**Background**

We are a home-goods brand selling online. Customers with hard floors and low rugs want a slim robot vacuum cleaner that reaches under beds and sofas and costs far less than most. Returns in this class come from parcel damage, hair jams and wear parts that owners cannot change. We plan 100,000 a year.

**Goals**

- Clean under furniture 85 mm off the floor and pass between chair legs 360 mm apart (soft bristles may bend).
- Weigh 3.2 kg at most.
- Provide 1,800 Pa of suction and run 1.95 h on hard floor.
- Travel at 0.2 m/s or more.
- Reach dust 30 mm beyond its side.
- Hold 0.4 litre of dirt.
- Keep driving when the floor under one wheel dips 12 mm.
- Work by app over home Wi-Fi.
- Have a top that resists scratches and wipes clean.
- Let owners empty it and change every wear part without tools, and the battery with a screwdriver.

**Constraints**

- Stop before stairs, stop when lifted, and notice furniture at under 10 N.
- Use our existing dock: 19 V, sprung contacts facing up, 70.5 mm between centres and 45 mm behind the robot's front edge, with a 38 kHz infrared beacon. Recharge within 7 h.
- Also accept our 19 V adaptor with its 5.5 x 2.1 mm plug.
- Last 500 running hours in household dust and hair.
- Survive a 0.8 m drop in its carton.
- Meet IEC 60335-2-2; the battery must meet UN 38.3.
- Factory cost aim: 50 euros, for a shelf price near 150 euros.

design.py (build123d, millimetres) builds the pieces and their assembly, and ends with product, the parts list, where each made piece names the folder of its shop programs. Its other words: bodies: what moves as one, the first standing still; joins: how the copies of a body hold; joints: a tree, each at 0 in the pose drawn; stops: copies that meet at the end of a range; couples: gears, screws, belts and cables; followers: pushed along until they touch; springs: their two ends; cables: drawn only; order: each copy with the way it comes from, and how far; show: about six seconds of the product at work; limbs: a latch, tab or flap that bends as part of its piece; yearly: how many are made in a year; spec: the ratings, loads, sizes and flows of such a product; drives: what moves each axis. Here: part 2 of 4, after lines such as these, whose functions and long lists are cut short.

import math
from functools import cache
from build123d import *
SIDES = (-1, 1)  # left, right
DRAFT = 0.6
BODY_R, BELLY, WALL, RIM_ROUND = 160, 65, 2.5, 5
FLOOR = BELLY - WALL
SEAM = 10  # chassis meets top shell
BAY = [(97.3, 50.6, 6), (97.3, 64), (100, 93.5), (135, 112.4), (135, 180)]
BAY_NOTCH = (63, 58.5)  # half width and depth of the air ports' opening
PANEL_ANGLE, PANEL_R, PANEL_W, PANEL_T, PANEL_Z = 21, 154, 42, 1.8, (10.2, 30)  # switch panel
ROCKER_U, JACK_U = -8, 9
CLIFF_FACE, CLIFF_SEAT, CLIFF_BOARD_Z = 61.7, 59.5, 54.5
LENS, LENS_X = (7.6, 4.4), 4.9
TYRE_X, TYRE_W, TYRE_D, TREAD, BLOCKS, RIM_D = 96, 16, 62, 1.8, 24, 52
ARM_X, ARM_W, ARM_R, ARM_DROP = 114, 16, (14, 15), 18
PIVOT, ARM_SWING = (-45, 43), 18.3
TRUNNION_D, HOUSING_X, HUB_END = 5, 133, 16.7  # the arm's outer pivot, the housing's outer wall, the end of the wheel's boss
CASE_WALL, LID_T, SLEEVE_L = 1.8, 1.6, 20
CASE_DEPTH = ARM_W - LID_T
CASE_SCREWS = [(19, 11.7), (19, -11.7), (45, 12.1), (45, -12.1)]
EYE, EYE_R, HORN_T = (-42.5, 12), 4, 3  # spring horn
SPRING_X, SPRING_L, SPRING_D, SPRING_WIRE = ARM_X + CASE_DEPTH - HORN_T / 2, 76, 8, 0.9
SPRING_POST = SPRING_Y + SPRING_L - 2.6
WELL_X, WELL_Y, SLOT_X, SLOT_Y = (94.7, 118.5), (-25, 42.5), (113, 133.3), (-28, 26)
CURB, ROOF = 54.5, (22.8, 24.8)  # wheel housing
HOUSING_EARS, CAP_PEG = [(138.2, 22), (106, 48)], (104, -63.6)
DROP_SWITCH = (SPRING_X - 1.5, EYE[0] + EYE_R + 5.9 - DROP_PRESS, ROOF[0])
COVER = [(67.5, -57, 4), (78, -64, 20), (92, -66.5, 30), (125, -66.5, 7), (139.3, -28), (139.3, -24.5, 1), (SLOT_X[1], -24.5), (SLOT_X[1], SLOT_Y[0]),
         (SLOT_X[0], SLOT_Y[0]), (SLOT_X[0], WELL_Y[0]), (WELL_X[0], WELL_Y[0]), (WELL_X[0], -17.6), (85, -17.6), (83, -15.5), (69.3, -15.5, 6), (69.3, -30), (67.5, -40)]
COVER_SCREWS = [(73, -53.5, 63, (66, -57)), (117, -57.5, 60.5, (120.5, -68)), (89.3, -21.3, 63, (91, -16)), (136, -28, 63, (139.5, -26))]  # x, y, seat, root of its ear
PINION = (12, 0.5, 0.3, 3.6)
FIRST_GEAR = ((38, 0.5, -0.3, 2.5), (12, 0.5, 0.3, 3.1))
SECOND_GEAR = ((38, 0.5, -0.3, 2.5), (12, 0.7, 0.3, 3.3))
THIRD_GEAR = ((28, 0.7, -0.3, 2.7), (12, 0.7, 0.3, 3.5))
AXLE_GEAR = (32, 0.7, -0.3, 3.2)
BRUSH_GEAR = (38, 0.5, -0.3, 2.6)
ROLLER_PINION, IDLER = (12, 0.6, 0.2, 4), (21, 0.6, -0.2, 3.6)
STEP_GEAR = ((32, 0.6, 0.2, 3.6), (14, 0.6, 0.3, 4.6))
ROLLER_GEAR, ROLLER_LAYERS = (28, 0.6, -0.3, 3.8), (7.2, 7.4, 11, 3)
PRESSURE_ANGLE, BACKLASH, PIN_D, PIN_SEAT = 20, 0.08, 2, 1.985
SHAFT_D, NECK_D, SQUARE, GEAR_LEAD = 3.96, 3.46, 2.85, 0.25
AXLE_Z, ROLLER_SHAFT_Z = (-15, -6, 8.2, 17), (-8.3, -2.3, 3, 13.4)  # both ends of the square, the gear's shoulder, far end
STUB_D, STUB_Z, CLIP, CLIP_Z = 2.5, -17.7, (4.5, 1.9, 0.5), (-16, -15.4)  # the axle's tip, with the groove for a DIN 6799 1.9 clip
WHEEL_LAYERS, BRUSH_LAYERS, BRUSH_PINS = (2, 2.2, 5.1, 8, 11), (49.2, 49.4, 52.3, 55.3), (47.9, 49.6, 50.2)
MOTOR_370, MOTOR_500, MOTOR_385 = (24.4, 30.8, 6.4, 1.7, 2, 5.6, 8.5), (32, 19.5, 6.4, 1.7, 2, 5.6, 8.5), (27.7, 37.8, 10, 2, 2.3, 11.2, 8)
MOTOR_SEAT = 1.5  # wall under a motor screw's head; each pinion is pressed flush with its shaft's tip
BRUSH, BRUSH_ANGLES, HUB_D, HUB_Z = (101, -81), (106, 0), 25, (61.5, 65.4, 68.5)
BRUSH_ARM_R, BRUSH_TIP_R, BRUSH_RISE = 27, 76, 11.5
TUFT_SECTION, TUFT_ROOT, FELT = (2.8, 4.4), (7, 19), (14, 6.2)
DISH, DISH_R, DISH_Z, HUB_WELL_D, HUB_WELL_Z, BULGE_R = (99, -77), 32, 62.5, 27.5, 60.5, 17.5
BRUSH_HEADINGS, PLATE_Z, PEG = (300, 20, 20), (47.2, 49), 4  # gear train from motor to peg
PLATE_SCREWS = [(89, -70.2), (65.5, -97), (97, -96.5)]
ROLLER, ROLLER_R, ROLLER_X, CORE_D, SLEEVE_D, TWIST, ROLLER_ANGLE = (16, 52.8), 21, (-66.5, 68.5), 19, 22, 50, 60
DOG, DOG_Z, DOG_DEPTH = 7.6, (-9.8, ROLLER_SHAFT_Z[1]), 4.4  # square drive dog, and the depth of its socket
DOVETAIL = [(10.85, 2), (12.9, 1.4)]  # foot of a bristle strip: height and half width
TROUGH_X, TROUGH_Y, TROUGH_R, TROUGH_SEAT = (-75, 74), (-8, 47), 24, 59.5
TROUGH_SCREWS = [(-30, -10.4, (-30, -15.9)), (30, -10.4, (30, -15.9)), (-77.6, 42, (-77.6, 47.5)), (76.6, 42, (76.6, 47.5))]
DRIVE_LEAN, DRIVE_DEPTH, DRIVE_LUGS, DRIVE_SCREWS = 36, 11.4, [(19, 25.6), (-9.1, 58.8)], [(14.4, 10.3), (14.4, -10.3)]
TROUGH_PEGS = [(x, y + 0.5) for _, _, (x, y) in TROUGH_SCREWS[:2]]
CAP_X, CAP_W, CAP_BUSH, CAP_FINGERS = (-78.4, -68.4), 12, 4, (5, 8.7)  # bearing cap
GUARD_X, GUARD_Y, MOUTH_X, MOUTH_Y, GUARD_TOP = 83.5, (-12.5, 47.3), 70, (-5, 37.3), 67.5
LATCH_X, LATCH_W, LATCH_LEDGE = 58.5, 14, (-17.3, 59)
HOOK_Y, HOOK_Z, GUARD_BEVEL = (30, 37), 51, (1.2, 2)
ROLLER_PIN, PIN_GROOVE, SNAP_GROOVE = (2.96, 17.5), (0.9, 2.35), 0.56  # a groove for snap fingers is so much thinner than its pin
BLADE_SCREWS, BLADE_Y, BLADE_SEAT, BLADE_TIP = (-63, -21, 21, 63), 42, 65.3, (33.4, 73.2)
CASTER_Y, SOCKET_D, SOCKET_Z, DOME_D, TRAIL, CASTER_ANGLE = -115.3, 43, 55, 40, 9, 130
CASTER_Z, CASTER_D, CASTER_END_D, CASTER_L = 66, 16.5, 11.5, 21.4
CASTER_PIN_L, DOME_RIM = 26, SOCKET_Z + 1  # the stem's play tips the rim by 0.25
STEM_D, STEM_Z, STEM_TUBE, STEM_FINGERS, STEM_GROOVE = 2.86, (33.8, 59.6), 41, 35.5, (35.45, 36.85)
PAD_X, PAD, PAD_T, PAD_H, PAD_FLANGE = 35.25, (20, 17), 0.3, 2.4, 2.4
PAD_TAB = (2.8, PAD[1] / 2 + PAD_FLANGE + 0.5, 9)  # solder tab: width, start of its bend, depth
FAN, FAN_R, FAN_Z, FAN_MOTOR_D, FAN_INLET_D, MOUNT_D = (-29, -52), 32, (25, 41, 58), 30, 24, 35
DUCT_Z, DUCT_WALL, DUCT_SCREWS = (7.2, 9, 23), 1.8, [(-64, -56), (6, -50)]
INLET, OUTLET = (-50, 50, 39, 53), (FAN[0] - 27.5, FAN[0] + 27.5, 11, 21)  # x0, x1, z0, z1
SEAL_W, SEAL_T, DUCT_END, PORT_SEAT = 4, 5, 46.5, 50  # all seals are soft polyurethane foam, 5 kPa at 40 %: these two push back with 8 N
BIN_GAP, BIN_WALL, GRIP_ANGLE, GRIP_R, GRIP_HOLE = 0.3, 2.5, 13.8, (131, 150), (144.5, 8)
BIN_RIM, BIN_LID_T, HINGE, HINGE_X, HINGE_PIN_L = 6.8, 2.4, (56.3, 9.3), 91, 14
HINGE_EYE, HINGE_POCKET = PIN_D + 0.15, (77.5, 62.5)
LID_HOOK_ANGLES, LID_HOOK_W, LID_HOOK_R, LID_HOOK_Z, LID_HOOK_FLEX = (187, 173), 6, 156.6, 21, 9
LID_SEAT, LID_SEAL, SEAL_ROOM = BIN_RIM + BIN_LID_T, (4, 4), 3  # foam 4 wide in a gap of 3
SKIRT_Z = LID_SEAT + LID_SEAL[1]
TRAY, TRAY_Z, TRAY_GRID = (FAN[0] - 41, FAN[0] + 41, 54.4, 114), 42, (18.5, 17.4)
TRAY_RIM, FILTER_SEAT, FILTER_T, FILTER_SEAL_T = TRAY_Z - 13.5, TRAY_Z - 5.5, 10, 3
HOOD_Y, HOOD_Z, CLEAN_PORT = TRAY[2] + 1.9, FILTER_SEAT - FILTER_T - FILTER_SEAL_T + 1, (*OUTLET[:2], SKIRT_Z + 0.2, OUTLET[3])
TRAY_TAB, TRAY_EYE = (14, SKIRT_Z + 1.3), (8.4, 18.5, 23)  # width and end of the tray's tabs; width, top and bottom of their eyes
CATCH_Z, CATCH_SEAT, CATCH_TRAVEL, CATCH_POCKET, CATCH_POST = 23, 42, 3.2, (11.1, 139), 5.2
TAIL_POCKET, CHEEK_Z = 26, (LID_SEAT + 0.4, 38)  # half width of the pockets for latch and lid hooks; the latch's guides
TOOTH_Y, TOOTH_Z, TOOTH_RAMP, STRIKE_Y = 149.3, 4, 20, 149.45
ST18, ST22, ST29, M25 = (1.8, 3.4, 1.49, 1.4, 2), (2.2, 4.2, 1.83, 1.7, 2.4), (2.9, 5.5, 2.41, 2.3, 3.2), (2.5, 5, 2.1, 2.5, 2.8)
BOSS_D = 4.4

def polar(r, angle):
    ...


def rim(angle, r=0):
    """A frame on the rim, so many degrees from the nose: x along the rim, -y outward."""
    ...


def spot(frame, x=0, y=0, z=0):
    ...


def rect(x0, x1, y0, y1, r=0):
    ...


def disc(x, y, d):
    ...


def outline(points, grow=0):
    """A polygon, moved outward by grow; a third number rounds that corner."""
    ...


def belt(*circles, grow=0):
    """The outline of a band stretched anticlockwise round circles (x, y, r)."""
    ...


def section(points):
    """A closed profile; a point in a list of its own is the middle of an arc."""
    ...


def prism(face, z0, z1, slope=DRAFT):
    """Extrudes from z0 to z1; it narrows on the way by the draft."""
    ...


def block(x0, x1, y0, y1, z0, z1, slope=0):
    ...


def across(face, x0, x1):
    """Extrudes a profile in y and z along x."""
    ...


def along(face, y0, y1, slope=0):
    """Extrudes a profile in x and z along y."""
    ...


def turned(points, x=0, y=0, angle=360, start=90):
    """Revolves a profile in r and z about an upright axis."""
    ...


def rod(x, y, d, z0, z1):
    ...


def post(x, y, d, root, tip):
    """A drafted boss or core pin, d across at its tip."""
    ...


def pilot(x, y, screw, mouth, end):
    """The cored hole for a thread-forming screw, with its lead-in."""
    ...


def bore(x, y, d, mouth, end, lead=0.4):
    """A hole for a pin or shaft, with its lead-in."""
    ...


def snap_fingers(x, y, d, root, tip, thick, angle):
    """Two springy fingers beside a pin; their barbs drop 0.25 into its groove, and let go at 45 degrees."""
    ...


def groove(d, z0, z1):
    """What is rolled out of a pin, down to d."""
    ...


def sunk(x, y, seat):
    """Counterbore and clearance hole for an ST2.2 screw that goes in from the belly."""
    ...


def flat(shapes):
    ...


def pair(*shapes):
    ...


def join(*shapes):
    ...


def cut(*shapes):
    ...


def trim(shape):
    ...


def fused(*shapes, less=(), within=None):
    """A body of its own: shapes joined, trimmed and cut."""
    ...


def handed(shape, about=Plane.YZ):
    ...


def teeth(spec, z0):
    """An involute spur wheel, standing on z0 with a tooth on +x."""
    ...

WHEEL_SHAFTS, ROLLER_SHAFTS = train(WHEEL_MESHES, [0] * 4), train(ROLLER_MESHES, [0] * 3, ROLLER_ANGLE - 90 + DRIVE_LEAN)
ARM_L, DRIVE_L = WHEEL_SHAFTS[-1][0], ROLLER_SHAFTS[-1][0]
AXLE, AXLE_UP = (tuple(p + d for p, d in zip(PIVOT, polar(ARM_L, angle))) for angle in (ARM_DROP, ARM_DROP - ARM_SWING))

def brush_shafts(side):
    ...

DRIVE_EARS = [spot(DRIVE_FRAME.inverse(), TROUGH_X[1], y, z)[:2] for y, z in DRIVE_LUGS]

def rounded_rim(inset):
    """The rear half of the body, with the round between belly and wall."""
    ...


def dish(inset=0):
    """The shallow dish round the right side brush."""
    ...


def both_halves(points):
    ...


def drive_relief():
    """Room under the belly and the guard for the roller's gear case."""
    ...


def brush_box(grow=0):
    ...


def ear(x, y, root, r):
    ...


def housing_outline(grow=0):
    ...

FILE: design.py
def make_charging_pad():
    """A top hat of strip, its face's underside on z = 0; the carrier clamps its flanges, and its tab reaches through the floor."""
    web, foot = PAD[1] / 2 - PAD_T / 2, PAD_T * 1.5 - PAD_H
    end = PAD[1] / 2 + PAD_FLANGE
    with BuildPart() as p:
        with BuildSketch(Plane.YZ):
            with BuildLine():
                FilletPolyline((-end, foot), (-web, foot), (-web, PAD_T / 2), (web, PAD_T / 2), (web, foot), (end, foot), radius=1.5 * PAD_T)
                offset(amount=PAD_T / 2, side=Side.BOTH)
            make_face()
            Rectangle(2 * end, 4 * PAD_H, mode=Mode.INTERSECT)
        extrude(amount=PAD[0] / 2, both=True)
        (width, y, depth), z = PAD_TAB, foot - 1.5 * PAD_T  # the tab
        bend = lambda r: [(y, z + r), [(y + polar(r, 45)[0], z + polar(r, 45)[1])], (y + r, z)]
        join(across(section([(end - 1, z + 2 * PAD_T), *bend(2 * PAD_T), (y + 2 * PAD_T, -depth), (y + PAD_T, -depth), *bend(PAD_T)[::-1], (end - 1, z + PAD_T)]), -width / 2, width / 2))
    return p.part


def make_cliff_lens():
    """A cup that passes infrared, over an emitter or a receiver."""
    l, w = LENS[0] / 2, LENS[1] / 2
    with BuildPart() as p:
        join(prism(rect(-l - 0.35, l + 0.35, -w - 0.95, w + 0.95, 1), CLIFF_BOARD_Z, CLIFF_SEAT), prism(rect(-l, l, -w, w, 1), CLIFF_SEAT, CLIFF_FACE, 0))
        cut(prism(rect(-3.1, 3.1, -2, 2, 0.6), CLIFF_BOARD_Z, CLIFF_SEAT - 1.1, 1), prism(rect(-2.7, 2.7, -1.1, 1.1, 0.6), 58, CLIFF_FACE - 1.7, 1),
            prism(rect(-2.7, 2.7, -1.2, 1.2, 0.8), CLIFF_FACE - 0.5, CLIFF_FACE, 0))
    return p.part


def make_switch_panel():
    """Its face on z = 0."""
    high = PANEL_Z[1] - PANEL_Z[0]
    with BuildPart() as p:
        with BuildSketch():
            RectangleRounded(PANEL_W, high, 1)
            with Locations((ROCKER_U, 0)):
                Rectangle(13.5, 8.5, mode=Mode.SUBTRACT)  # cut-out of a 15 x 10.5 rocker switch
            with Locations((JACK_U, 0)):
                Circle(4.1, mode=Mode.SUBTRACT)  # M8 thread of a 5.5 x 2.1 barrel jack
        extrude(amount=-PANEL_T)
        join(block(-16.5, 16.5, high / 2 - 1.5, high / 2, 0, 2), [block(-17.5, JACK_U - 11, s * (high / 2 - 1.7), s * (high / 2 - 0.2), -1, -5, DRAFT) for s in SIDES])  # the ribs leave room for a socket on the jack's nut
    return p.part


# ---------------------------------------------------------------- caster


def barrel(grow):
    half, end = CASTER_L / 2 + grow / 2, CASTER_END_D / 2 + grow
    return [(0, -half), (end, -half), [(CASTER_D / 2 + grow, 0)], (end, half), (0, half)]


def caster_skin(inset):
    r, foot = DOME_D / 2 - inset, DOME_RIM - inset
    rings = [(0, DOME_D, 62), (2.5, 34.6, 65), (6.8, 25, 67.6)]
    dome = Solid.make_loft([(Pos(0, 0, z - inset * (0.3 + k * 0.35)) * disc(x, 0, d - inset * (2 - k * 0.5))).outer_wire() for k, (x, d, z) in enumerate(rings)])
    return fused(dome, turned([(0, foot), (r + 0.12, foot), (r, 62 - 0.3 * inset), (0, 62 - 0.3 * inset)]))


def make_caster_dome():
    axle = Pos(TRAIL, 0, CASTER_Z) * Rot(90, 0, 0)
    end, waist, half, r = CASTER_END_D / 2 + 0.6, CASTER_D / 2 + 0.6, CASTER_L / 2 + 0.3, CASTER_D / 2 + 2.1
    mouth = [(TRAIL + end, -half), [(TRAIL + waist, 0)], (TRAIL + end, half), (TRAIL - end, half), [(TRAIL - waist, 0)], (TRAIL - end, -half)]
    cup = fused(axle * rod(0, 0, 2 * r, -15, 15), block(TRAIL - r, TRAIL + r, -15, 15, CASTER_Z, 70), within=block(TRAIL - r + 0.05, TRAIL + 12, -13.2, 13.2, 70, 50, DRAFT))
    with BuildPart() as p:
        join(caster_skin(0))
        cut(fused(caster_skin(2), less=cup))
        join(fused(post(0, 0, 7, 67, SOCKET_Z + 0.15), within=caster_skin(1)), [axle * rod(0, 0, 4.6, s * 11, s * 13.2) for s in SIDES])
        cut(fused(axle * turned(barrel(0.58), start=45), within=block(-30, 30, 0.18 - half, half - 0.18, SOCKET_Z + 1, 70, -1)), prism(section(mouth), CASTER_Z - 1.5, 70, -1))
        cut(axle * rod(0, 0, PIN_SEAT, -20, 20), rod(0, 0, STEM_D - 0.06, SOCKET_Z, STEM_Z[1]))
    return p.part


def make_caster_roller():
    half = CASTER_L / 2
    with BuildPart() as p:
        join(turned(barrel(0)))
        cut([turned([(2.2, s * half), (4.3, s * half), (4.1, s * 3.5), (2.4, s * 3.5)]) for s in SIDES])
        cut(turned([(CASTER_D / 2 - 0.25, 0), (CASTER_D / 2 + 0.1, 0.5), (CASTER_D / 2 + 0.1, -0.5)]), rod(0, 0, PIN_D + 0.2, -half, half))
    return p.part


def pin_profile(d, foot, top):
    r = d / 2
    return [(0, foot), (r - 0.3, foot), (r, foot + 0.3), (r, top - 0.3), (r - 0.3, top), (0, top)]


def make_caster_pin():
    """Knurled at one end.."""
    with BuildPart() as p:
        join(turned(pin_profile(PIN_D, 0, CASTER_PIN_L)))
    return p.part


def make_caster_stem():
    """Knurled at its upper end."""
    with BuildPart() as p:
        join(turned(pin_profile(STEM_D, *STEM_Z)))
        cut(groove(STEM_D - SNAP_GROOVE, *STEM_GROOVE))
    return p.part


# ---------------------------------------------------------------- gears and shafts


def gear_bore(d, length):
    return [bore(0, 0, d, end, length / 2, GEAR_LEAD) for end in (0, length)]


def gear(d, *wheels):
    with BuildPart() as p:
        join([teeth(spec, sum(w[3] for w in wheels[:k])) for k, spec in enumerate(wheels)])
        cut(gear_bore(d, sum(w[3] for w in wheels)))
    return p.part


def make_pinion():
    return gear(MOTOR_370[4] - 0.06, PINION)


def make_first_gear():
    return gear(PIN_D + 0.1, *FIRST_GEAR)


def make_second_gear():
    return gear(PIN_D + 0.1, *SECOND_GEAR)


def make_third_gear():
    return gear(PIN_D + 0.1, *THIRD_GEAR)


def make_axle_gear():
    with BuildPart() as p:
        join(teeth(AXLE_GEAR, 0), rod(0, 0, 7.6, AXLE_GEAR[3], 6))
        cut(gear_bore(NECK_D - 0.08, 6))
    return p.part


def make_brush_gear():
    """With its journal and the square peg for the brush; its blind bore and the plate's keep its pin between them."""
    with BuildPart() as p:
        join(teeth(BRUSH_GEAR, 0), rod(0, 0, 6, BRUSH_GEAR[3], 6), block(-PEG / 2, PEG / 2, -PEG / 2, PEG / 2, 6, 11, DRAFT))
        chamfer(p.edges().group_by(Axis.Z)[-1], 0.4)
        cut(bore(0, 0, PIN_D + 0.1, 0, 5))
    return p.part


def make_roller_pinion():
    return gear(MOTOR_385[4] - 0.06, ROLLER_PINION)


def make_idler():
    return gear(PIN_D + 0.1, IDLER)


def make_step_gear():
    return gear(PIN_D + 0.1, *STEP_GEAR)


def make_roller_gear():
    return gear(NECK_D - 0.08, ROLLER_GEAR)


def shaft_profile(z, stub=False):
    r, neck, tip = SHAFT_D / 2, NECK_D / 2, STUB_D / 2
    end = [(0, STUB_Z), (tip - 0.3, STUB_Z), (tip, STUB_Z + 0.3)] if stub else [(0, z[0])]
    return [*end, (tip, z[0]), (r, z[0] + 0.7), (r, z[2]), (neck, z[2]), (neck, z[3] - 0.3), (neck - 0.3, z[3]), (0, z[3])]


def square_shaft(z, stub=False):
    """Square at one end; at the other its gear is pressed over a knurl, up to the shoulder."""
    with BuildPart() as p:
        join(turned(shaft_profile(z, stub), start=0))
        cut(block(-3, 3, -3, 3, z[0], z[1]) - block(-SQUARE / 2, SQUARE / 2, -SQUARE / 2, SQUARE / 2, z[0], z[1]))
        if stub:
            cut(groove(CLIP[1], *CLIP_Z))
    return p.part


def make_axle():
    return square_shaft(AXLE_Z, stub=True)


def make_roller_shaft():
    return square_shaft(ROLLER_SHAFT_Z)


def make_drive_dog():
    """Pressed on the roller shaft's square; its chamfered nose finds the roller's socket, and takes the end thrust."""
    (nose, back), half, side = DOG_Z, DOG / 2, SQUARE / 2 - 0.03
    with BuildPart() as p:
        join(prism(rect(-half, half, -half, half, 1), back, nose))
        chamfer(p.edges().group_by(Axis.Z)[0], 0.7)
        cut(block(-side, side, -side, side, back, ROLLER_SHAFT_Z[0]), block(-side - 0.3, side + 0.3, -side - 0.3, side + 0.3, back, back - 0.5, 40))
    return p.part


def motor_holes(motor, z0, z1):
    return [rod(0, 0, motor[2] + 0.15, z0, z1), *(rod(0, s * motor[6], d, z, z1) for s in SIDES for d, z in ((M25[4], z0), (M25[1] + 0.3, MOTOR_SEAT)))]


# ---------------------------------------------------------------- wheel modules


def arm_outline(grow=0):
    return belt((0, 0, ARM_R[0]), (ARM_L, 0, ARM_R[1]), grow=grow)


def arm_room(z0, z1):
    return prism(arm_outline(-CASE_WALL + 0.1), z0, z1)


@cache
def make_right_gear_case():
    """The swinging arm: x from the pivot to the axle, z outward from the motor's face."""
    rim_z, (y, z) = CASE_DEPTH, (EYE[0] - PIVOT[0], EYE[1] - PIVOT[1])
    horn = section([(y + EYE_R, -5), (y + EYE_R, z), [(y, z - EYE_R)], (y - EYE_R, z), (-6, -5)])
    with BuildPart() as p:
        join(prism(arm_outline(), rim_z, 0), prism(disc(0, 0, 2 * ARM_R[0] - 0.4), 1, -SLEEVE_L), rod(ARM_L, 0, 10, -1, 1))  # the sleeve is the inner pivot; the boss stops the bush
        # spring horn, with a slit that frees a springy tongue for the drop switch
        slit = [block(y + EYE_R - 2, y + EYE_R - 1, z + 5, z + 16.5, 0, rim_z), block(y + EYE_R - 2, y + EYE_R + 1, z + 5, z + 6, 0, rim_z)]
        join(Rot(0, 0, -ARM_DROP) * fused(prism(horn, rim_z - HORN_T, rim_z, 0), less=[rod(y, z, 3, 0, rim_z), slit]))
        cut(arm_room(rim_z, CASE_WALL), post(0, 0, MOTOR_370[0] + 0.2, -SLEEVE_L, 0))
        join([post(x, 0, BOSS_D, 1, z - 0.2) for (x, _, _), z in zip(WHEEL_SHAFTS[1:4], WHEEL_LAYERS[1:])], post(ARM_L, 0, 11, 1, 7.7),
             [post(x, y, BOSS_D, 1, rim_z) for x, y in CASE_SCREWS])
        cut(motor_holes(MOTOR_370, -1, 3), [rod(x, 0, PIN_SEAT, 0.8, 9) for x, _, _ in WHEEL_SHAFTS[1:4]], [pilot(x, y, ST22, rim_z, rim_z - 7) for x, y in CASE_SCREWS],
            bore(ARM_L, 0, 7.92, 7.7, 0), rod(ARM_L, 0, SHAFT_D + 0.8, -1, 1))
    return p.part


def make_left_gear_case():
    return handed(make_right_gear_case(), Plane.XZ)


def make_gear_lid():
    """Its trunnion is the arm's outer pivot, so that the spring pulls between two bearings."""
    pins = [(x, z + sum(w[3] for w in wheels) + 0.2 - CASE_DEPTH) for (x, _, _), z, wheels in zip(WHEEL_SHAFTS[1:], WHEEL_LAYERS[1:], (FIRST_GEAR, SECOND_GEAR, THIRD_GEAR))]
    shoulder = HOUSING_X - 0.4 - ARM_X - CASE_DEPTH
    with BuildPart() as p:
        join(prism(arm_outline(), 0, LID_T, 0))
        join(fused(prism(arm_outline(-CASE_WALL), -1, 0, 0), less=[prism(arm_outline(-CASE_WALL - 0.9), -1, 0, 0), *(rod(x, y, BOSS_D + 0.6, -1, 0) for x, y in CASE_SCREWS)]))
        join([post(x, 0, BOSS_D, 0.5, tip) for x, tip in pins[:2]], [rod(x, 0, 4.6, 1, 3.4) for x, _ in pins], rod(ARM_L, 0, 7.5, 1, 3.4))
        join(rod(0, 0, TRUNNION_D + 2, 1, shoulder), turned(pin_profile(TRUNNION_D, 1, shoulder + 2)))
        cut([bore(x, 0, PIN_D + 0.04, round(tip, 1), 2.5) for x, tip in pins], bore(ARM_L, 0, NECK_D + 0.2, 0, 4), post(0, 0, 2.2, 0, shoulder), [rod(x, y, ST22[4], -1, 2) for x, y in CASE_SCREWS])
    return p.part


def wheel_rim():
    """The hub's outside, with the ribs that key the tyre."""
    r = RIM_D / 2
    return [turned([(0, 0), (r - 0.26, 0), (r, TYRE_W - 1.2), (r + 0.95, TYRE_W - 1.2), (r + 1, TYRE_W), (0, TYRE_W)], start=15),
            *(Rot(0, 0, a) * block(r - 1, r + 0.9, -0.8, 0.8, TYRE_W - 1, 2, DRAFT) for a in range(0, 360, 60))]


def make_wheel_hub():
    """Pressed on the axle's square up to its shoulder, and kept by a clip in a recess."""
    r, seat = RIM_D / 2, CLIP_Z[1] + ARM_X - TYRE_X
    with BuildPart() as p:
        join(wheel_rim())
        cut(post(0, 0, RIM_D - 4.3, TYRE_W, 2.4))
        join(post(0, 0, 8.6, 2, HUB_END), rod(0, 0, 15, 2, seat + 2), [Rot(0, 0, a) * block(3, r - 1, -0.8, 0.8, 2, TYRE_W - 3, DRAFT) for a in range(0, 360, 60)])
        cut(turned([(r - 4.5, 0), (r - 4, 0.5), (r - 3.5, 0)]))
        step, side = AXLE_Z[1] + ARM_X - TYRE_X, SQUARE / 2 - 0.04
        cut(rod(0, 0, 11.4, 0, seat), block(-side, side, -side, side, seat, step), post(0, 0, SHAFT_D - 0.08, HUB_END, step), bore(0, 0, SHAFT_D, HUB_END, HUB_END - 1, 0.6))
    return p.part


def make_tyre():
    """Moulded onto the hub."""
    top, half = TYRE_D / 2, TYRE_W / 2
    tread = outline([polar(top - 3, -5.4), polar(top, -3.7), polar(top, 3.7), polar(top - 3, 5.4)])
    with BuildPart() as p:
        join(turned([(0, 0), (top - TREAD - 0.6, 0), (top - TREAD - 0.1, 0.6), (top - TREAD, half - 0.8), (top - 0.7, half - 0.8), (top - 0.7, half + 0.8), (top - TREAD, half + 0.8),
                     (top - TREAD - 0.1, TYRE_W - 0.6), (top - TREAD - 0.6, TYRE_W), (0, TYRE_W)], start=0))
        cut(wheel_rim())
        for row, end in enumerate((0, TYRE_W)):
            one = prism(tread, half, end, 1)
            join([Rot(0, 0, (k + row / 2) * 360 / BLOCKS) * one for k in range(BLOCKS)])
    return p.part


def journal(x0, x1):
    """The seat of the arm's sleeve, which follows its draft with 0.2 of play."""
    r = lambda x: ARM_R[0] - 0.1 - (ARM_X + 1 - x) * math.tan(math.radians(DRAFT))
    return Pos(0, *PIVOT) * Rot(0, 90, 0) * turned([(0, x0), (r(x0), x0), (r(x1), x1), (0, x1)])


def trunnion_slot():
    """The fork that takes the lid's trunnion; it widens toward the belly."""
    return across(belt((*PIVOT, TRUNNION_D / 2 + 0.1), (PIVOT[0], PIVOT[1] + 8, TRUNNION_D / 2 + 1)), HOUSING_X - 1, HOUSING_X + 7)


@cache
def make_right_wheel_cover():
    y, z = PIVOT
    plan = outline(COVER)
    with BuildPart() as p:
        join(prism(plan, FLOOR, BELLY, 0), dish(2.3), [rod(x, v, 7, seat - 1.5, seat + 1) for x, v, seat, _ in COVER_SCREWS])
        trim(prism(plan, 50, BELLY, 0))
        # saddles for the arm's sleeve
        join([block(x, x + 2.2, y - 16.5, y + 18.3, 62.6, z, DRAFT) for x in (95, ARM_X - 2.4)], post(*CAP_PEG, 3.8, 62, z), rod(*CAP_PEG, 2.2, z - 1.8, z),
             block(WELL_X[0], SLOT_X[0], WELL_Y[0] - 1.9, WELL_Y[0] - 0.1, 63, CURB, DRAFT), block(95.5, ARM_X - 1, y - 17.6, y - 16, 62, z + 3, DRAFT))
        cut(dish(), journal(90, ARM_X), across(belt((*PIVOT, ARM_R[0]), (*AXLE, ARM_R[1])), ARM_X - 0.1, SLOT_X[1] - 1))  # the last is the arm's stop
        cut([sunk(x, v, seat) for x, v, seat, _ in COVER_SCREWS])
    return p.part


def make_left_wheel_cover():
    return handed(make_right_wheel_cover())


@cache
def housing_hull(grow):
    """The wheel housing's inside; grown by its wall, its outside."""
    y, z = PIVOT
    rim_z = CURB + (grow < 1.5)
    with BuildPart() as p:
        join(across(disc(8.7, 40.5, 2 * (33 + grow)), 90, WELL_X[1] + grow), block(90, WELL_X[1] + grow, -30, 50, 40.5, rim_z))
        trim(block(90, WELL_X[1] + grow - 0.05, -40, 60, rim_z, 0, DRAFT))
        join(block(ARM_X - 0.4 - grow, 140, -30, 50, rim_z, ROOF[1] - grow * 2 / 1.7, DRAFT))
        trim(prism(housing_outline(grow), rim_z, 0))
    return p.part


def arm_way(grow=0):
    return block(ARM_X - 0.5 - grow, HOUSING_X - 0.05 + grow, -60, -20, CURB + 1, ROOF[1] - grow, DRAFT)


@cache
def make_right_wheel_housing():
    """Hood over the wheel, roof over the arm and cap over its sleeve."""
    y, z = PIVOT
    with BuildPart() as p:
        join(housing_hull(1.7), block(ARM_X - 2.3, HOUSING_X + 1.6, y + 7.5, -20, z, ROOF[0], DRAFT))
        join(fused(across(disc(y, z, 2 * ARM_R[0] + 3.5), 90, 120), block(90, 120, CAP_PEG[1] - 3, WELL_Y[0], z - 2, z), within=block(94.5, ARM_X - 0.2, -70, 0, z, 20, DRAFT)))
        join(block(HOUSING_X - 0.6, HOUSING_X + 1.6, y - 6.5, WELL_Y[0], z + 3, ROOF[0] + 3, DRAFT))  # carries the trunnion and its thrust
        join([prism(ear(x, v, root, 3), CURB - 2, CURB, 0) for (x, v), root in zip(HOUSING_EARS, ((HOUSING_X + 0.7, HOUSING_EARS[0][1]), (HOUSING_EARS[1][0], 43)))])
        join(post(SPRING_X, SPRING_POST, BOSS_D, ROOF[0] + 1, EYE[1] - 0.7), [rod(DROP_SWITCH[0] + u, DROP_SWITCH[1], 1.9, ROOF[0] - 5, ROOF[0] + 1) for u in (-3.25, 3.25)])
        rib = EYE[1] + SPRING_D / 2 + 0.4  # ribs brace the spring's post
        join(block(SPRING_X - 0.8, SPRING_X + 0.8, -15, SPRING_POST + 5, ROOF[0] + 1, rib, DRAFT), block(WELL_X[1], HOUSING_X + 0.7, SPRING_POST - 0.8, SPRING_POST + 0.8, ROOF[0] + 1, rib, DRAFT))
        cut(housing_hull(0), journal(90, ARM_X), arm_way(), trunnion_slot())
        join(block(WELL_X[1] + 0.5, HOUSING_X + 0.5, AXLE_UP[0] - 1, AXLE_UP[0] + 1, ROOF[1] - 0.5, AXLE_UP[1] - ARM_R[1], DRAFT))  # the arm's upper stop
        cut([rod(x, v, ST22[4], z - 3, CURB + 1) for x, v in (*HOUSING_EARS, CAP_PEG)], pilot(SPRING_X, SPRING_POST, ST22, EYE[1] - 0.7, EYE[1] + 7))
    return p.part


def make_left_wheel_housing():
    return handed(make_right_wheel_housing())


# ---------------------------------------------------------------- side brushes


def brush_motor_frame(side):
    return Pos(*brush_shafts(side)[0][:2], PLATE_Z[0]) * Rot(0, 0, side * BRUSH_HEADINGS[0])


@cache
def make_right_brush_plate():
    """Shuts the gear well and carries the motor."""
    shafts = brush_shafts(1)
    with BuildPart() as p:
        join(prism(brush_box(), *PLATE_Z, 0), [prism(ear(x, y, shafts[2][:2], 3), *PLATE_Z, 0) for x, y in PLATE_SCREWS[1:]])
        join([post(x, y, BOSS_D, PLATE_Z[0] + 1, z - 0.2) for (x, y, _), z in zip(shafts[1:], BRUSH_LAYERS[1:])])
        cut([brush_motor_frame(1) * h for h in motor_holes(MOTOR_500, -1, 3)], [rod(x, y, ST22[4], 46, 50) for x, y in PLATE_SCREWS],
            [bore(x, y, PIN_D + 0.04, mouth - 0.2, z - 0.1) for (x, y, _), mouth, z in zip(shafts[1:3], BRUSH_LAYERS[1:], BRUSH_PINS)],
            bore(*BRUSH, PIN_SEAT, BRUSH_LAYERS[3] - 0.2, BRUSH_PINS[2], 0.3))
    return p.part


def make_left_brush_plate():
    return handed(make_right_brush_plate())


TUFT_FRAMES = [Rot(0, 0, a) * Pos(HUB_D / 2, 0, HUB_Z[1]) * Rot(0, 90 - BRUSH_RISE, 0) for a in (0, 120, 240)]  # z runs out along an arm


def oval(high, wide, z0, z1):
    with BuildSketch() as s:
        Ellipse(high / 2, wide / 2)
    return prism(s.face(), z0, z1, 0)


def make_brush_hub():
    r, (foot, waist, top) = HUB_D / 2, HUB_Z
    with BuildPart() as p:
        join(turned([(0, foot), (r - 0.5, foot), (r, waist), [(r - 0.9, top - 1.4)], (r - 3.5, top - 0.3), (0, top)], start=60))
        join([frame * oval(4.6, 6.2, -2, 17) for frame in TUFT_FRAMES])
        trim(rod(0, 0, 2 * BRUSH_ARM_R, 50, 80))
        cut(turned([(4.8, foot), (r - 2.8, foot), (r - 3, waist - 0.4), (5, waist - 0.4)]), [frame * oval(*TUFT_SECTION, *TUFT_ROOT) for frame in TUFT_FRAMES])
        side = PEG / 2 - 0.12  # the soft hub stretches over its peg
        cut(block(-side, side, -side, side, foot, foot + 5, DRAFT))
    return p.part


def make_tuft():
    length = (BRUSH_TIP_R - HUB_D / 2) / math.cos(math.radians(BRUSH_RISE))
    strands = [(0, k * 0.78) for k in range(-2, 3)] + [(s * 0.68, (k - 1.5) * 0.78) for s in SIDES for k in range(4)]
    with BuildPart() as p:
        join(oval(*TUFT_SECTION, *TUFT_ROOT))
        for u, v in strands:
            start, end = Vector(u, v, TUFT_ROOT[1] - 0.5), Vector(2.2 * u, 2.7 * v, length)
            join(Solid.make_cylinder(0.36, (end - start).length, Plane(start, z_dir=end - start)))
    return p.part


def ring(outer, inner, high):
    with BuildPart() as p:
        with BuildSketch():
            Circle(outer / 2)
            Circle(inner / 2, mode=Mode.SUBTRACT)
        extrude(amount=high)
    return p.part


def make_felt_washer():
    return ring(*FELT, HUB_Z[0] - HUB_WELL_Z)


# ---------------------------------------------------------------- roller, its housing, drive and guard


def trough_section(inset, top):
    (y, z), r, rear = ROLLER, TROUGH_R - inset, TROUGH_Y[1] - inset
    return section([(y - r, top), (y - r, z), [(y - r * 0.7071, z - r * 0.7071)], (y, z - r), (rear, 33.5 + inset * 0.8), (rear, top)])


def trough_hull(inset):
    top = FLOOR + inset
    trough = fused(across(trough_section(inset, top), -90, 90), within=block(TROUGH_X[0] + inset, TROUGH_X[1] - inset, TROUGH_Y[0] + inset + 0.03, TROUGH_Y[1] - inset - 0.03, top, 20, DRAFT))
    w = CAP_W / 2 + 2.3 - inset
    return fused(trough, block(CAP_X[0] - 7 + inset, TROUGH_X[0] + 4, ROLLER[0] - w, ROLLER[0] + w, top, ROLLER[1] - CAP_W / 2 - 2 + inset, DRAFT))


def trough_lugs():
    return [belt((x, y, 2.3), (x + dx, y + dy, 2.4)) for (x, y, _), (dx, dy) in zip(TROUGH_SCREWS, ((0, 1.5), (0, 1.5), (1.5, 0), (-1.5, 0)))]


def trough_eyes():
    """Tabs that go over the chassis's two pegs."""
    return [belt((x, y, 2.4), (x, TROUGH_SCREWS[0][1], 2.2)) for x, y in TROUGH_PEGS]


def port(window, y0, y1):
    return along(rect(*window, 2), y0, y1)


def drive_holes(x0, x1):
    return [across(disc(*ROLLER, 11.2), TROUGH_X[1] - 3, x1), *(across(disc(y, z, ST22[3]), x0, x1) for y, z in DRIVE_LUGS)]

def make_roller_housing():
    end = TROUGH_X[1]
    (y1, z1), (y2, z2) = DRIVE_LUGS
    with BuildPart() as p:
        join(trough_hull(0), fused(across(trough_section(0.3, FLOOR), end - 1.5, end), within=block(0, 90, -20, 33, 0, 70)))  # flat seat for the gear case
        join([prism(f, TROUGH_SEAT, TROUGH_SEAT - 7) for f in trough_lugs()], [prism(f, TROUGH_SEAT, TROUGH_SEAT - 2, 0) for f in trough_eyes()])
        join(fused(across(belt((y1, z1, 2.2), (y1, z1 + 4, 2.35)), 60, end), across(belt((y2, z2, 2.2), (y2 + 0.5, FLOOR, 2.8)), 60, end), within=block(end - 7.2, 90, -20, 40, FLOOR, 15, DRAFT)))
        join(block(FAN[0] - 15, FAN[0] + 15, ROLLER[0] - 0.8, ROLLER[0] + 0.8, ROLLER[1] - TROUGH_R + 1, DUCT_Z[2], DRAFT))  # rest for the duct
        cut(trough_hull(2), port(INLET, TROUGH_Y[1] - 4, TROUGH_Y[1] + 1), drive_holes(end - 5.6, end + 1), [pilot(x, y, ST22, TROUGH_SEAT, TROUGH_SEAT - 5.8) for x, y, _ in TROUGH_SCREWS])
        cut([bore(x, y, PIN_D + 0.2, TROUGH_SEAT, TROUGH_SEAT - 3) for x, y in TROUGH_PEGS])
    return p.part


def drive_outline(grow=0):
    return belt((0, 0, 12.7), (ROLLER_SHAFTS[2][0], 0, 12.5), (DRIVE_L, 0, 10.7), (ROLLER_SHAFTS[2][0], 0, 12.5), grow=grow)


def make_drive_case():
    """x from the motor to the roller, z outward from the motor's face.."""
    (_, _, _), (idler, _, _), (step, _, _), _ = ROLLER_SHAFTS
    with BuildPart() as p:
        join(prism(drive_outline(0.1), 0, DRIVE_DEPTH), [prism(ear(x, y, (x, 0), 3.2), 0, 2, 0) for x, y in DRIVE_EARS])
        cut(prism(drive_outline(-1.35), DRIVE_DEPTH, 2))
        join(rod(DRIVE_L, 0, 11, -2.1, 2.5), post(idler, 0, 5, 1, 7.2), post(step, 0, BOSS_D, 1, 2.6), [post(x, y, BOSS_D - 0.3, 1, DRIVE_DEPTH) for x, y in DRIVE_SCREWS])
        cut(motor_holes(MOTOR_385, -1, 3), bore(DRIVE_L, 0, 7.92, 2.5, -1.4), rod(DRIVE_L, 0, SHAFT_D + 0.8, -3, 0), [rod(x, 0, PIN_SEAT, 0.8, 8) for x in (idler, step)],
            [rod(x, y, ST22[4], -1, 3) for x, y in DRIVE_EARS], [pilot(x, y, ST22, DRIVE_DEPTH, DRIVE_DEPTH - 6) for x, y in DRIVE_SCREWS])
    return p.part


def make_drive_lid():
    with BuildPart() as p:
        join(prism(drive_outline(), 0, 1.8, 0), [rod(x, 0, d, 1, 3.3) for (x, _, _), d in zip(ROLLER_SHAFTS[1:], (4.6, 4.6, 7))])
        join([rod(x, 0, BOSS_D, -0.2, 0) for x, _, _ in ROLLER_SHAFTS[1:3]])
        cut([bore(x, 0, PIN_D + 0.04, -0.2, 1.5) for x, _, _ in ROLLER_SHAFTS[1:3]], bore(DRIVE_L, 0, NECK_D + 0.2, 0, 2.2),
            [rod(x, y, ST22[4], -1, 2) for x, y in DRIVE_SCREWS])
    return p.part


def core_bore(x0):
    """The roller core's hollow, drawn from its open end."""
    end, r = ROLLER_X[1], CORE_D / 2 - 2
    return Plane.YZ * turned([(0, x0), (r, x0), (r, ROLLER_X[0] + 8), (r - 1.15, end - DOG_DEPTH - 2), (0, end - DOG_DEPTH - 2)])


def core_socket():
    """The funnelled square for the drive dog, and the groove that cores the end round it."""
    end, side = ROLLER_X[1], DOG / 2 + 0.13
    floor, throat, square = end - DOG_DEPTH, end - 1, rect(-side, side, -side, side, 0.8)
    rooms = [prism(square, throat, floor), prism(square, throat, end, -40), turned([(6.6, end), (8.1, end), (8, floor), (6.7, floor)])]
    return Plane.YZ * fused(rooms)


def make_roller_core():
    """Along x, with flanges that keep hair from the bearings."""
    (x0, x1), r = ROLLER_X, CORE_D / 2
    with BuildPart() as p:
        join(Plane.YZ * turned([(0, x0), (r + 3, x0), (r + 3, x0 + 1.8), (r, x0 + 2), (r, x1 - 2), (r + 3, x1 - 1.8), (r + 3, x1), (0, x1)], start=0))
        cut(core_bore(x0), core_socket())
    return p.part


APEX, CHEVRON = sum(ROLLER_X) / 2, (ROLLER_X[1] - ROLLER_X[0]) / 2 - 2.2


def twisted(face):
    """A chevron along the roller: a helix from the middle to each end."""
    return [Solid.make_loft([(Plane.YZ * Pos(0, 0, APEX + s * CHEVRON * k / 5) * Rot(0, 0, TWIST * k / 5) * face).outer_wire() for k in range(6)]) for s in SIDES]


def make_roller_blades():
    """An elastomer sleeve, moulded onto the core: three chevron blades, and between them a dovetail channel for each bristle strip."""
    (low, wide), (high, narrow) = DOVETAIL
    blade = twisted(outline([(SLEEVE_D / 2 - 0.8, -1), (ROLLER_R, -0.6), (ROLLER_R, 0.6), (SLEEVE_D / 2 - 0.8, 1)]))
    lip = [(low - 0.7, wide + 0.25), (high - 0.5, narrow + 0.19), (high, narrow + 0.6), (high - 0.1, narrow + 1.3), (low - 1.2, wide + 1.8)]  # with a lead-in
    lips = [twisted(outline([(u, s * v) for u, v in lip])) for s in SIDES]
    with BuildPart() as p:
        join(Plane.YZ * rod(0, 0, SLEEVE_D, ROLLER_X[0] + 2, ROLLER_X[1] - 2), [Rot(a, 0, 0) * half for half in blade for a in (0, 120, 240)])
        join([Rot(a, 0, 0) * half for half in flat(lips) for a in (60, 180, 300)])
        cut(Plane.YZ * rod(0, 0, CORE_D, *ROLLER_X))
    return p.part


def make_bristle_strip():
    """Its dovetail foot is pressed into the sleeve's channel, whose ends the core's flanges shut."""
    r, count, ((low, wide), (high, narrow)) = SLEEVE_D / 2 + 0.03, 16, DOVETAIL
    with BuildPart() as p:
        join(twisted(section([(low, -wide), [(r, 0)], (low, wide), (high, narrow), (high, -narrow)])))
        shares = [(k + 0.5) / count for k in range(count)]
        join([Rot(TWIST * f, 0, 0) * Solid.make_cone(1.1, 1.9, ROLLER_R - r - 0.9, Plane((APEX + s * CHEVRON * f, r + 0.8, 0), z_dir=(0, 1, 0))) for f in shares for s in SIDES])
    return p.part


def make_roller_plug():
    """z runs from its flange into the core.."""
    r = CORE_D / 2 - 2
    with BuildPart() as p:
        join(turned([(0, 0), (CORE_D / 2, 0), (CORE_D / 2, 1.5), (r, 1.5), (r - 0.06, 7), (r - 0.5, 7.5), (r - 1.5, 7.5), (r - 1.6, 1.8), (3.1, 1.8), (3, 9), (0, 9)]))
        cut(rod(0, 0, ROLLER_PIN[0] - 0.03, 0, 7.5))
    return p.part


def make_roller_pin():
    """Knurled where it sits in the plug."""
    with BuildPart() as p:
        join(turned(pin_profile(ROLLER_PIN[0], 0, ROLLER_PIN[1])))
        cut(groove(ROLLER_PIN[0] - SNAP_GROOVE, *PIN_GROOVE))
    return p.part


def make_bearing_cap():
    """z runs outward from the roller."""
    w, length = CAP_W / 2, CAP_X[1] - CAP_X[0]
    with BuildPart() as p:
        join(prism(rect(-w, w, -w, w, 2), 0, length))
        cut(bore(0, 0, 5.92, 0, CAP_BUSH), rod(0, 0, ROLLER_PIN[0] + 0.2, 0, length), post(0, 0, 8.4, length, CAP_FINGERS[0]))
        join(snap_fingers(0, 0, ROLLER_PIN[0], *CAP_FINGERS, 0.85, 45))
    return p.part


def latch_span():
    return block(LATCH_X - LATCH_W / 2, LATCH_X + LATCH_W / 2, -40, 20, 67, 45, DRAFT)


def guard_ramps(inset):
    """The guard's raised ends and rear bar."""
    y0, y1 = GUARD_Y
    return across(outline([(y0 - 1, 58), (y0 - 1, BELLY - inset), (MOUTH_Y[0], BELLY - inset), (20, GUARD_TOP + 0.4 - inset), (MOUTH_Y[1], GUARD_TOP - inset), (y1 + 1, GUARD_TOP - inset), (y1 + 1, 58)]), -90, 90)


def head_reliefs():
    """Room in the guard for two screws of the roller housing."""
    return [rod(x, y, 4.6, FLOOR, FLOOR + 0.6) for x, y, _ in TROUGH_SCREWS[:2]]


def make_guard():
    edge, ledge = LATCH_LEDGE
    spring = section([(-8.8, 64), (-9, 55), [(-13, 51)], (edge + 0.3, 55), (edge + 0.25, 56.2), (edge - 0.78, ledge - 0.5), (edge - 0.78, ledge), (edge + 0.3, ledge), (edge + 0.5, 65.6), (edge + 1.6, 65.6),
                      (edge + 1.7, 55), [(-13, 52.4)], (-10.4, 55), (-10.2, 64)])
    hook = outline([(GUARD_X - 1.5, 63), (GUARD_X - 1.2, HOOK_Z - 3.4), (GUARD_X - 0.1, HOOK_Z - 3.4), (GUARD_X + 1, HOOK_Z - 1.05), (GUARD_X + 1, HOOK_Z - 0.65),
                    (GUARD_X + 0.15, HOOK_Z + 0.2), (GUARD_X, 63)])  # its 45 degree back lets go when the guard is pulled
    with BuildPart() as p:
        join(prism(rect(-GUARD_X, GUARD_X, *GUARD_Y, 4), FLOOR, 70, 1))
        trim(guard_ramps(0))
        cut(prism(rect(-MOUTH_X, MOUTH_X, *MOUTH_Y, 1), FLOOR, 70, -1), pair(block(LATCH_X - 8, LATCH_X + 8, -14, -10.2, 60, 70)))
        cut(fused(pair(block(MOUTH_X + 2, GUARD_X - 2, 0, GUARD_Y[1] - 2, FLOOR, 70, 1)), within=guard_ramps(2.2)), block(-MOUTH_X + 0.2, MOUTH_X - 0.2, 30, 44.9, FLOOR, FLOOR + 1), head_reliefs())
        rear, (deep, high) = GUARD_Y[1], GUARD_BEVEL  # the bevel leads the rear edge past the belly
        cut(across(outline([(rear - deep, FLOOR), (rear + 1, FLOOR), (rear + 1, FLOOR + high), (rear - 0.035, FLOOR + high)]), -90, 90), drive_relief())
        join(pair(fused(across(spring, 40, 80), within=latch_span())))
        # rear hooks, and the tongue and rib that keep the bearing cap
        join(pair(along(hook, *HOOK_Y)), block(CAP_X[0] - 2.3, CAP_X[0] - 0.1, ROLLER[0] - 5, ROLLER[0] + 5, 66, ROLLER[1] - 4, DRAFT),
             block(CAP_X[0] - 1, -MOUTH_X - 1.5, ROLLER[0] - 0.9, ROLLER[0] + 0.9, 66, ROLLER[1] + CAP_W / 2 + 0.1, DRAFT))
        cut([sunk(x, BLADE_Y, BLADE_SEAT) for x in BLADE_SCREWS], [rod(x, BLADE_Y, ST22[4], FLOOR, BLADE_SEAT) for x in BLADE_SCREWS])
    return p.part


def make_floor_blade():
    """Its lip leans toward the roller and skims the floor."""
    y, (tip, z) = MOUTH_Y[1] - 0.2, BLADE_TIP
    profile = [(y - 1.2, FLOOR), (44.7, FLOOR), (44.7, FLOOR + 1), (y, FLOOR + 1), (y - 0.1, GUARD_TOP), (tip + 0.5, z), (tip - 0.5, z), (y - 1.4, GUARD_TOP - 0.3)]
    with BuildPart() as p:
        join(across(outline(profile), 0.5 - MOUTH_X, MOUTH_X - 0.5))
        cut([rod(x, BLADE_Y, 3.8, 60, 65) for x in BLADE_SCREWS])
    return p.part


def make_blade_holder():
    """Clamps the blade."""
    with BuildPart() as p:
        join(block(-68, 68, 37.5, 44.5, FLOOR - 2, FLOOR), block(-68, 68, 37.5, 39.1, FLOOR - 2, 55, DRAFT))
        join([[post(x, BLADE_Y, BOSS_D, FLOOR - 1, 57.3), rod(x, BLADE_Y, 3.7, FLOOR, FLOOR + 1)] for x in BLADE_SCREWS])
        cut([pilot(x, BLADE_Y, ST22, FLOOR + 1, 58.2) for x in BLADE_SCREWS])
    return p.part


# ---------------------------------------------------------------- bin


@cache
def bin_hull(inset=0):
    z = (BIN_RIM - bool(inset), BELLY + 1)
    with BuildPart() as p:
        join(prism(outline(both_halves(BAY), -BIN_GAP - inset), *z))
        trim(rounded_rim(inset))
    return p.part


def grip(inset):
    """The finger recess at the bin's tail."""
    angle = GRIP_ANGLE + inset / 2.5
    return turned([(GRIP_R[0] - inset, 59.3 - inset * 0.7), (GRIP_R[1] + inset, 53.2 - inset * 1.3), (GRIP_R[1] + inset + 0.4, 62), (GRIP_R[0] - inset, 62)], angle=2 * angle, start=90 - angle)


def tray_hull(grow, z0, z1):
    x0, x1, y0, y1 = TRAY
    return prism(rect(x0 - grow, x1 + grow, y0 - grow, y1 + grow, 2.6 + grow), z0, z1)


def hinge_pin(d, x0, x1):
    return across(disc(*HINGE, d), x0, x1)


def catch_notch():
    return block(-8.3, 8.3, 150, 165, CATCH_Z + 2 + CATCH_TRAVEL, 0, -DRAFT)


def hook_windows(y0, y1):
    """Where the lid's hooks catch in the bin's rear wall."""
    return [along(rect(x - LID_HOOK_W / 2 - 1, x + LID_HOOK_W / 2 + 1, LID_HOOK_Z + 0.7, LID_HOOK_Z + 4.2), y0, y1) for x, _, _ in (spot(rim(a, BODY_R - 2)) for a in LID_HOOK_ANGLES)]


def hook_notches(z):
    """The lid is open above its hooks' barbs."""
    return [rim(a) * across(outline([(-BODY_R - 5, 0), (0.23 - LID_HOOK_R, 0), (-LID_HOOK_R - (z - LID_HOOK_Z) * 0.23 / LID_HOOK_Z, z), (-BODY_R - 5, z)]), -LID_HOOK_W / 2, LID_HOOK_W / 2) for a in LID_HOOK_ANGLES]


def tray_ends(shape):
    """A feature of the tray's right end, with x from that end and y from the middle, at both ends."""
    x0, x1, y0, y1 = TRAY
    return [Pos(x, (y0 + y1) / 2) * Rot(0, 0, turn) * shape for x, turn in ((x0, 180), (x1, 0))]


def latch_gap(z0, z1):
    """The room between the latch's cheeks."""
    return block(1.75 - CATCH_POCKET[0], CATCH_POCKET[0] - 1.75, 100, 200, z0, z1, DRAFT)


def bin_mouth(inset):
    """The plan of the bin's inside at its rim."""
    with BuildSketch() as s:
        add(outline(both_halves(BAY), -BIN_GAP - BIN_WALL - inset))
        Circle(BODY_R - BIN_WALL - inset, mode=Mode.INTERSECT)
    return s.face()


def sealed_room(inset):
    """The plan of the dirt chamber, which leaves out the pockets for hinges, latch and hooks."""
    (x, y), front = HINGE_POCKET, CATCH_POCKET[1]
    with BuildSketch() as s:
        add(bin_mouth(inset))
        add([rect(side * (x - inset), side * 120, 40, y + inset, 2 + inset) for side in SIDES], mode=Mode.SUBTRACT)
        add(rect(-TAIL_POCKET - inset, TAIL_POCKET + inset, front - 1.5 - inset, 170, 2 + inset), mode=Mode.SUBTRACT)
    return s.face()


def make_bin():
    (w, front), (hx, hy), seat = CATCH_POCKET, HINGE_POCKET, LID_SEAT + 0.1
    lead_in = lambda plan, top: prism(plan, top, top + 2.2, 30)
    with BuildPart() as p:
        join(bin_hull())
        cut(bin_hull(BIN_WALL), lead_in(bin_mouth(-0.9), BIN_RIM))
        # pockets for latch, lid hooks and hinges, on whose walls the lid rests
        pocket = fused(prism(rect(-TAIL_POCKET, TAIL_POCKET, front - 1.5, 170, 2), seat, 62, -DRAFT),
                       less=[block(-w, w, front, 175, BIN_RIM, 63, DRAFT), pair(block(w + 1.5, TAIL_POCKET - 1.5, front, 175, BIN_RIM, 63, DRAFT))])
        corners = pair(fused(prism(rect(hx, 110, 45, hy, 2), seat, 64, -DRAFT), less=prism(rect(hx + 1.3, 120, 40, hy - 1.3, 0.8), LID_SEAT, 65)))
        ribs = [rim(a) * block(-1, 1, -159, -152, 62, SKIRT_Z, DRAFT) for a in (140, 158, 202, 220)]
        join(fused(grip(2), fused(pocket, corners, less=lead_in(sealed_room(-0.6), seat)), ribs, post(0, GRIP_HOLE[0], GRIP_HOLE[1] + 3, 60, CATCH_SEAT), within=bin_hull(0.8)))
        join(pair(prism(outline([(96, 60), (102.5, 62), (102.5, 96), (99, 94)]), BIN_RIM, SEAM - 0.3)))  # rails
        join(block(0.8 - BAY_NOTCH[0], BAY_NOTCH[0] - 0.8, PORT_SEAT, 52.3, BIN_RIM, BAY_NOTCH[1] - 0.8, DRAFT))  # seat for both port seals
        cut(grip(0), post(0, GRIP_HOLE[0], GRIP_HOLE[1] - 0.2, 62, CATCH_SEAT + 2), rod(0, GRIP_HOLE[0], CATCH_POST + 0.35, CATCH_SEAT - 1, CATCH_SEAT + 3), catch_notch())
        cut(port(INLET, 48, 54.2), port(CLEAN_PORT, 48, 54.2), pair(hinge_pin(HINGE_EYE, HINGE_X + 2, 100)), hook_windows(154, 165))
    return p.part


def make_bin_lid():
    """Its skirt carries the seal."""
    (y, z), top, under = HINGE, BIN_RIM, LID_SEAT
    inset, bar, r, barb = BIN_WALL + 0.25, HINGE_POCKET[0] - 0.4, LID_HOOK_R, LID_HOOK_Z
    hook = outline([(1.55 - r, under - 1), (0.14 - r, under - 1), (-r, barb), (-r - 1.4, barb + 1.4), (-r - 1.4, barb + 1.9), (0.1 - r, barb + 4.5), (1.3 - r, barb + 4.5)])
    width, catch, end = TRAY_EYE
    lug = outline([(-2.6, under), (-0.7, under), (-0.75, SKIRT_Z + 0.5), (-2.6, SKIRT_Z + 0.5)]), outline([(-2.6, catch), (-0.75, catch), (-0.75, catch + 0.8), (-2.6, end - 0.3)])
    with BuildPart() as p:
        join(prism(outline(both_halves(BAY), -BIN_GAP - inset), top, under, 0))
        trim(rod(0, 0, 2 * (BODY_R - inset), 0, 20))
        cut(block(-100, 100, 40, y, 0, 20), pair(block(HINGE_X, 100, 40, y + 6, 0, 20)), block(-6.6, 6.6, CATCH_POCKET[1] + 0.3, TOOTH_Y + 1, 0, 20), hook_notches(barb))
        join(prism(rect(-8, 8, 152, BODY_R - 0.4, 1.5), top, under, 0), [rim(a) * across(hook, -LID_HOOK_W / 2, LID_HOOK_W / 2) for a in LID_HOOK_ANGLES])
        join(fused(hinge_pin(2 * (z - top), -bar, bar), within=block(-100, 100, 40, 70, 0, under)), pair(hinge_pin(2 * (z - top), HINGE_X - 10, HINGE_X)))
        join(prism(sealed_room(SEAL_ROOM), under, SKIRT_Z) - prism(sealed_room(SEAL_ROOM + 1.5), under, SKIRT_Z, -DRAFT))
        join(fused([block(x - 0.7, x + 0.7, 50, 160, under - 1, under + 3) for x in (-86, 30, 56, 86)], within=prism(sealed_room(SEAL_ROOM + 0.7), top, SKIRT_Z, 0)))
        join(tray_hull(-1.9, under, HOOD_Z) - prism(TRAY_CENTRE * rect(2 - FILTER[0] / 2, FILTER[0] / 2 - 2, 2 - FILTER[1] / 2, FILTER[1] / 2 - 2), under, HOOD_Z, -DRAFT))
        join([tray_ends(along(face, 0.2 - width / 2, width / 2 - 0.2)) for face in lug])
        cut(port(CLEAN_PORT, 50, HOOD_Y + 3), pair(hinge_pin(PIN_SEAT, HINGE_X - 8.5, 100)))
    return p.part


def make_lid_seal():
    """Squeezed between skirt and wall.."""
    with BuildPart() as p:
        with BuildSketch(Plane.XY.offset(LID_SEAT)):
            add(sealed_room(0))
            offset(amount=LID_SEAL[0] - SEAL_ROOM)
            add(sealed_room(SEAL_ROOM), mode=Mode.SUBTRACT)
        extrude(amount=LID_SEAL[1])
    return p.part


def port_seal_outline():
    """A U round the clean port; the lid's seal closes its top."""
    l, low, deep = (CLEAN_PORT[1] - CLEAN_PORT[0]) / 2, SKIRT_Z - HOOD_Z + 0.2, SKIRT_Z - CLEAN_PORT[3]
    end = l + 2 * SEAL_W
    return [(-end, low), (end, low), (end, 0), (l, 0), (l, deep), (-l, deep), (-l, 0), (-end, 0)]


def make_port_seal():
    with BuildPart() as p:
        with BuildSketch():
            add(outline(port_seal_outline()))
        extrude(amount=LID_SEAL[0])
    return p.part


def make_hinge_pin():
    """Knurled where it sits in the lid.."""
    with BuildPart() as p:
        join(turned(pin_profile(PIN_D, 0, HINGE_PIN_L)))
    return p.part


def tray_eyes(reach):
    width, top, bottom = TRAY_EYE
    return tray_ends(block(-1.6, reach, -width / 2, width / 2, top, bottom))


def make_filter_tray():
    """The pleated filter stands on its ledge."""
    x0, x1, y0, y1 = TRAY
    with BuildPart() as p:
        join(tray_hull(0, TRAY_RIM, TRAY_Z))
        join(tray_ends(block(-1.5, 0, -TRAY_TAB[0] / 2, TRAY_TAB[0] / 2, TRAY_RIM, TRAY_TAB[1], DRAFT)))
        cut(tray_eyes(1))
        cut(tray_hull(-1.5, TRAY_RIM, FILTER_SEAT), block(x0 + 3.5, x1 - 3.5, y0 + 3.5, y1 - 3.5, TRAY_RIM, TRAY_Z - 2, DRAFT))
        with BuildSketch(Plane.XY.offset(TRAY_Z)):
            with Locations(((x0 + x1) / 2, (y0 + y1) / 2)), GridLocations(*TRAY_GRID, 4, 3):
                RectangleRounded(TRAY_GRID[0] - 2, TRAY_GRID[1] - 2, 1.5)
        extrude(amount=-2, mode=Mode.SUBTRACT)
    return p.part


FILTER = (TRAY[1] - TRAY[0] - 3.8, TRAY[3] - TRAY[2] - 3.8, 1.5)
PREFILTER, FILTER_WINDOW = (FILTER[0] - 3.6, FILTER[1] - 3.6, 1), (FILTER[0] - 7, FILTER[1] - 7, 1.5)


def filter_sheet(size, thickness):
    with BuildPart() as p:
        with BuildSketch():
            RectangleRounded(*size)
        extrude(amount=thickness)
    return p.part


def make_mesh():
    return filter_sheet(PREFILTER, 0.5)


def make_foam_filter():
    return filter_sheet(PREFILTER, 3)


def make_filter_seal():
    """Between the hood and the pleated filter's frame.."""
    with BuildPart() as p:
        with BuildSketch():
            RectangleRounded(*FILTER)
            RectangleRounded(*FILTER_WINDOW, mode=Mode.SUBTRACT)
        extrude(amount=FILTER_SEAL_T)
    return p.part


def make_pleated_filter():
    l, w, pleats = FILTER[0] / 2 - 2.5, FILTER[1] / 2 - 2.5, 18
    fold = [(-l - 0.5 + (l + 0.5) * k / pleats, 0.6 + 8 * (k % 2)) for k in range(2 * pleats + 1)]
    with BuildPart() as p:
        join(filter_sheet(FILTER, FILTER_T))
        cut(block(-l, l, -w, w, 0, FILTER_T))
        join(along(outline(fold + [(x, z + 1) for x, z in fold[::-1]]), -w - 0.5, w + 0.5))
    return p.part


def make_bin_latch():
    """Pressed toward the belly, its tooth leaves the top shell. Its cheeks guide it right up to the tooth, and taper as their pocket does.."""
    w, front, y = CATCH_POCKET[0] - 0.25, CATCH_POCKET[1] + 0.25, GRIP_HOLE[0]
    crest, run = TOOTH_Y - 1, 9.5
    with BuildPart() as p:
        join(block(-w, w, front, 156.85, *CHEEK_Z, DRAFT))
        cut(latch_gap(CHEEK_Z[0], CATCH_Z), block(1.75 - w, w - 1.75, 100, 200, CHEEK_Z[1], CATCH_Z + 2, DRAFT))
        join(prism(rect(-8, 8, 150, 159.5, 1.5), CATCH_Z, CATCH_Z + 2, 0), post(0, y, CATCH_POST, CATCH_Z + 1, CATCH_SEAT + 2))
        join(block(-6, 6, TOOTH_Y - 2.2, TOOTH_Y, CATCH_Z, TOOTH_Z, DRAFT), pair(block(4, 5.9, front + 0.7, TOOTH_Y - 1.3, CATCH_Z, TOOTH_Z, DRAFT)))  # the tooth; its ribs are its ramp
        cut(across(outline([(crest - run, TOOTH_Z + run * math.tan(math.radians(TOOTH_RAMP))), (crest, TOOTH_Z), (crest - run, TOOTH_Z)]), -7, 7), pilot(0, y, ST22, CATCH_SEAT + 2, CATCH_SEAT - 8))
    return p.part


# ---------------------------------------------------------------- fan and duct


def duct_outline(grow=0, end=DUCT_END):
    (x, y), r, w = FAN, 21 + grow, 30 + grow
    return section([(x - r, y), [(x, y - r)], (x + r, y), (x + w, 10), (x + w, end), (x - w, end), (x - w, 10)])


def duct_mouth():
    return block(OUTLET[0], OUTLET[1], 40, 52, OUTLET[3], 0, -DRAFT)


def make_duct():
    _, top, bottom = DUCT_Z
    end = DUCT_END
    with BuildPart() as p:
        join(prism(duct_outline(0, end - 0.5), top, bottom), block(FAN[0] - 32, FAN[0] + 32, end - DUCT_WALL, end, top, OUTLET[3] + SEAL_W + 0.3, DRAFT))
        join([prism(ear(x, y, FAN, 3.2), bottom - 2, bottom, 0) for x, y in DUCT_SCREWS])
        cut(prism(duct_outline(-DUCT_WALL, end - DUCT_WALL), top, bottom - DUCT_WALL), duct_mouth(), rod(*FAN, FAN_INLET_D + 2, 20, 24), [rod(x, y, ST22[4], 20, 24) for x, y in DUCT_SCREWS])
    return p.part
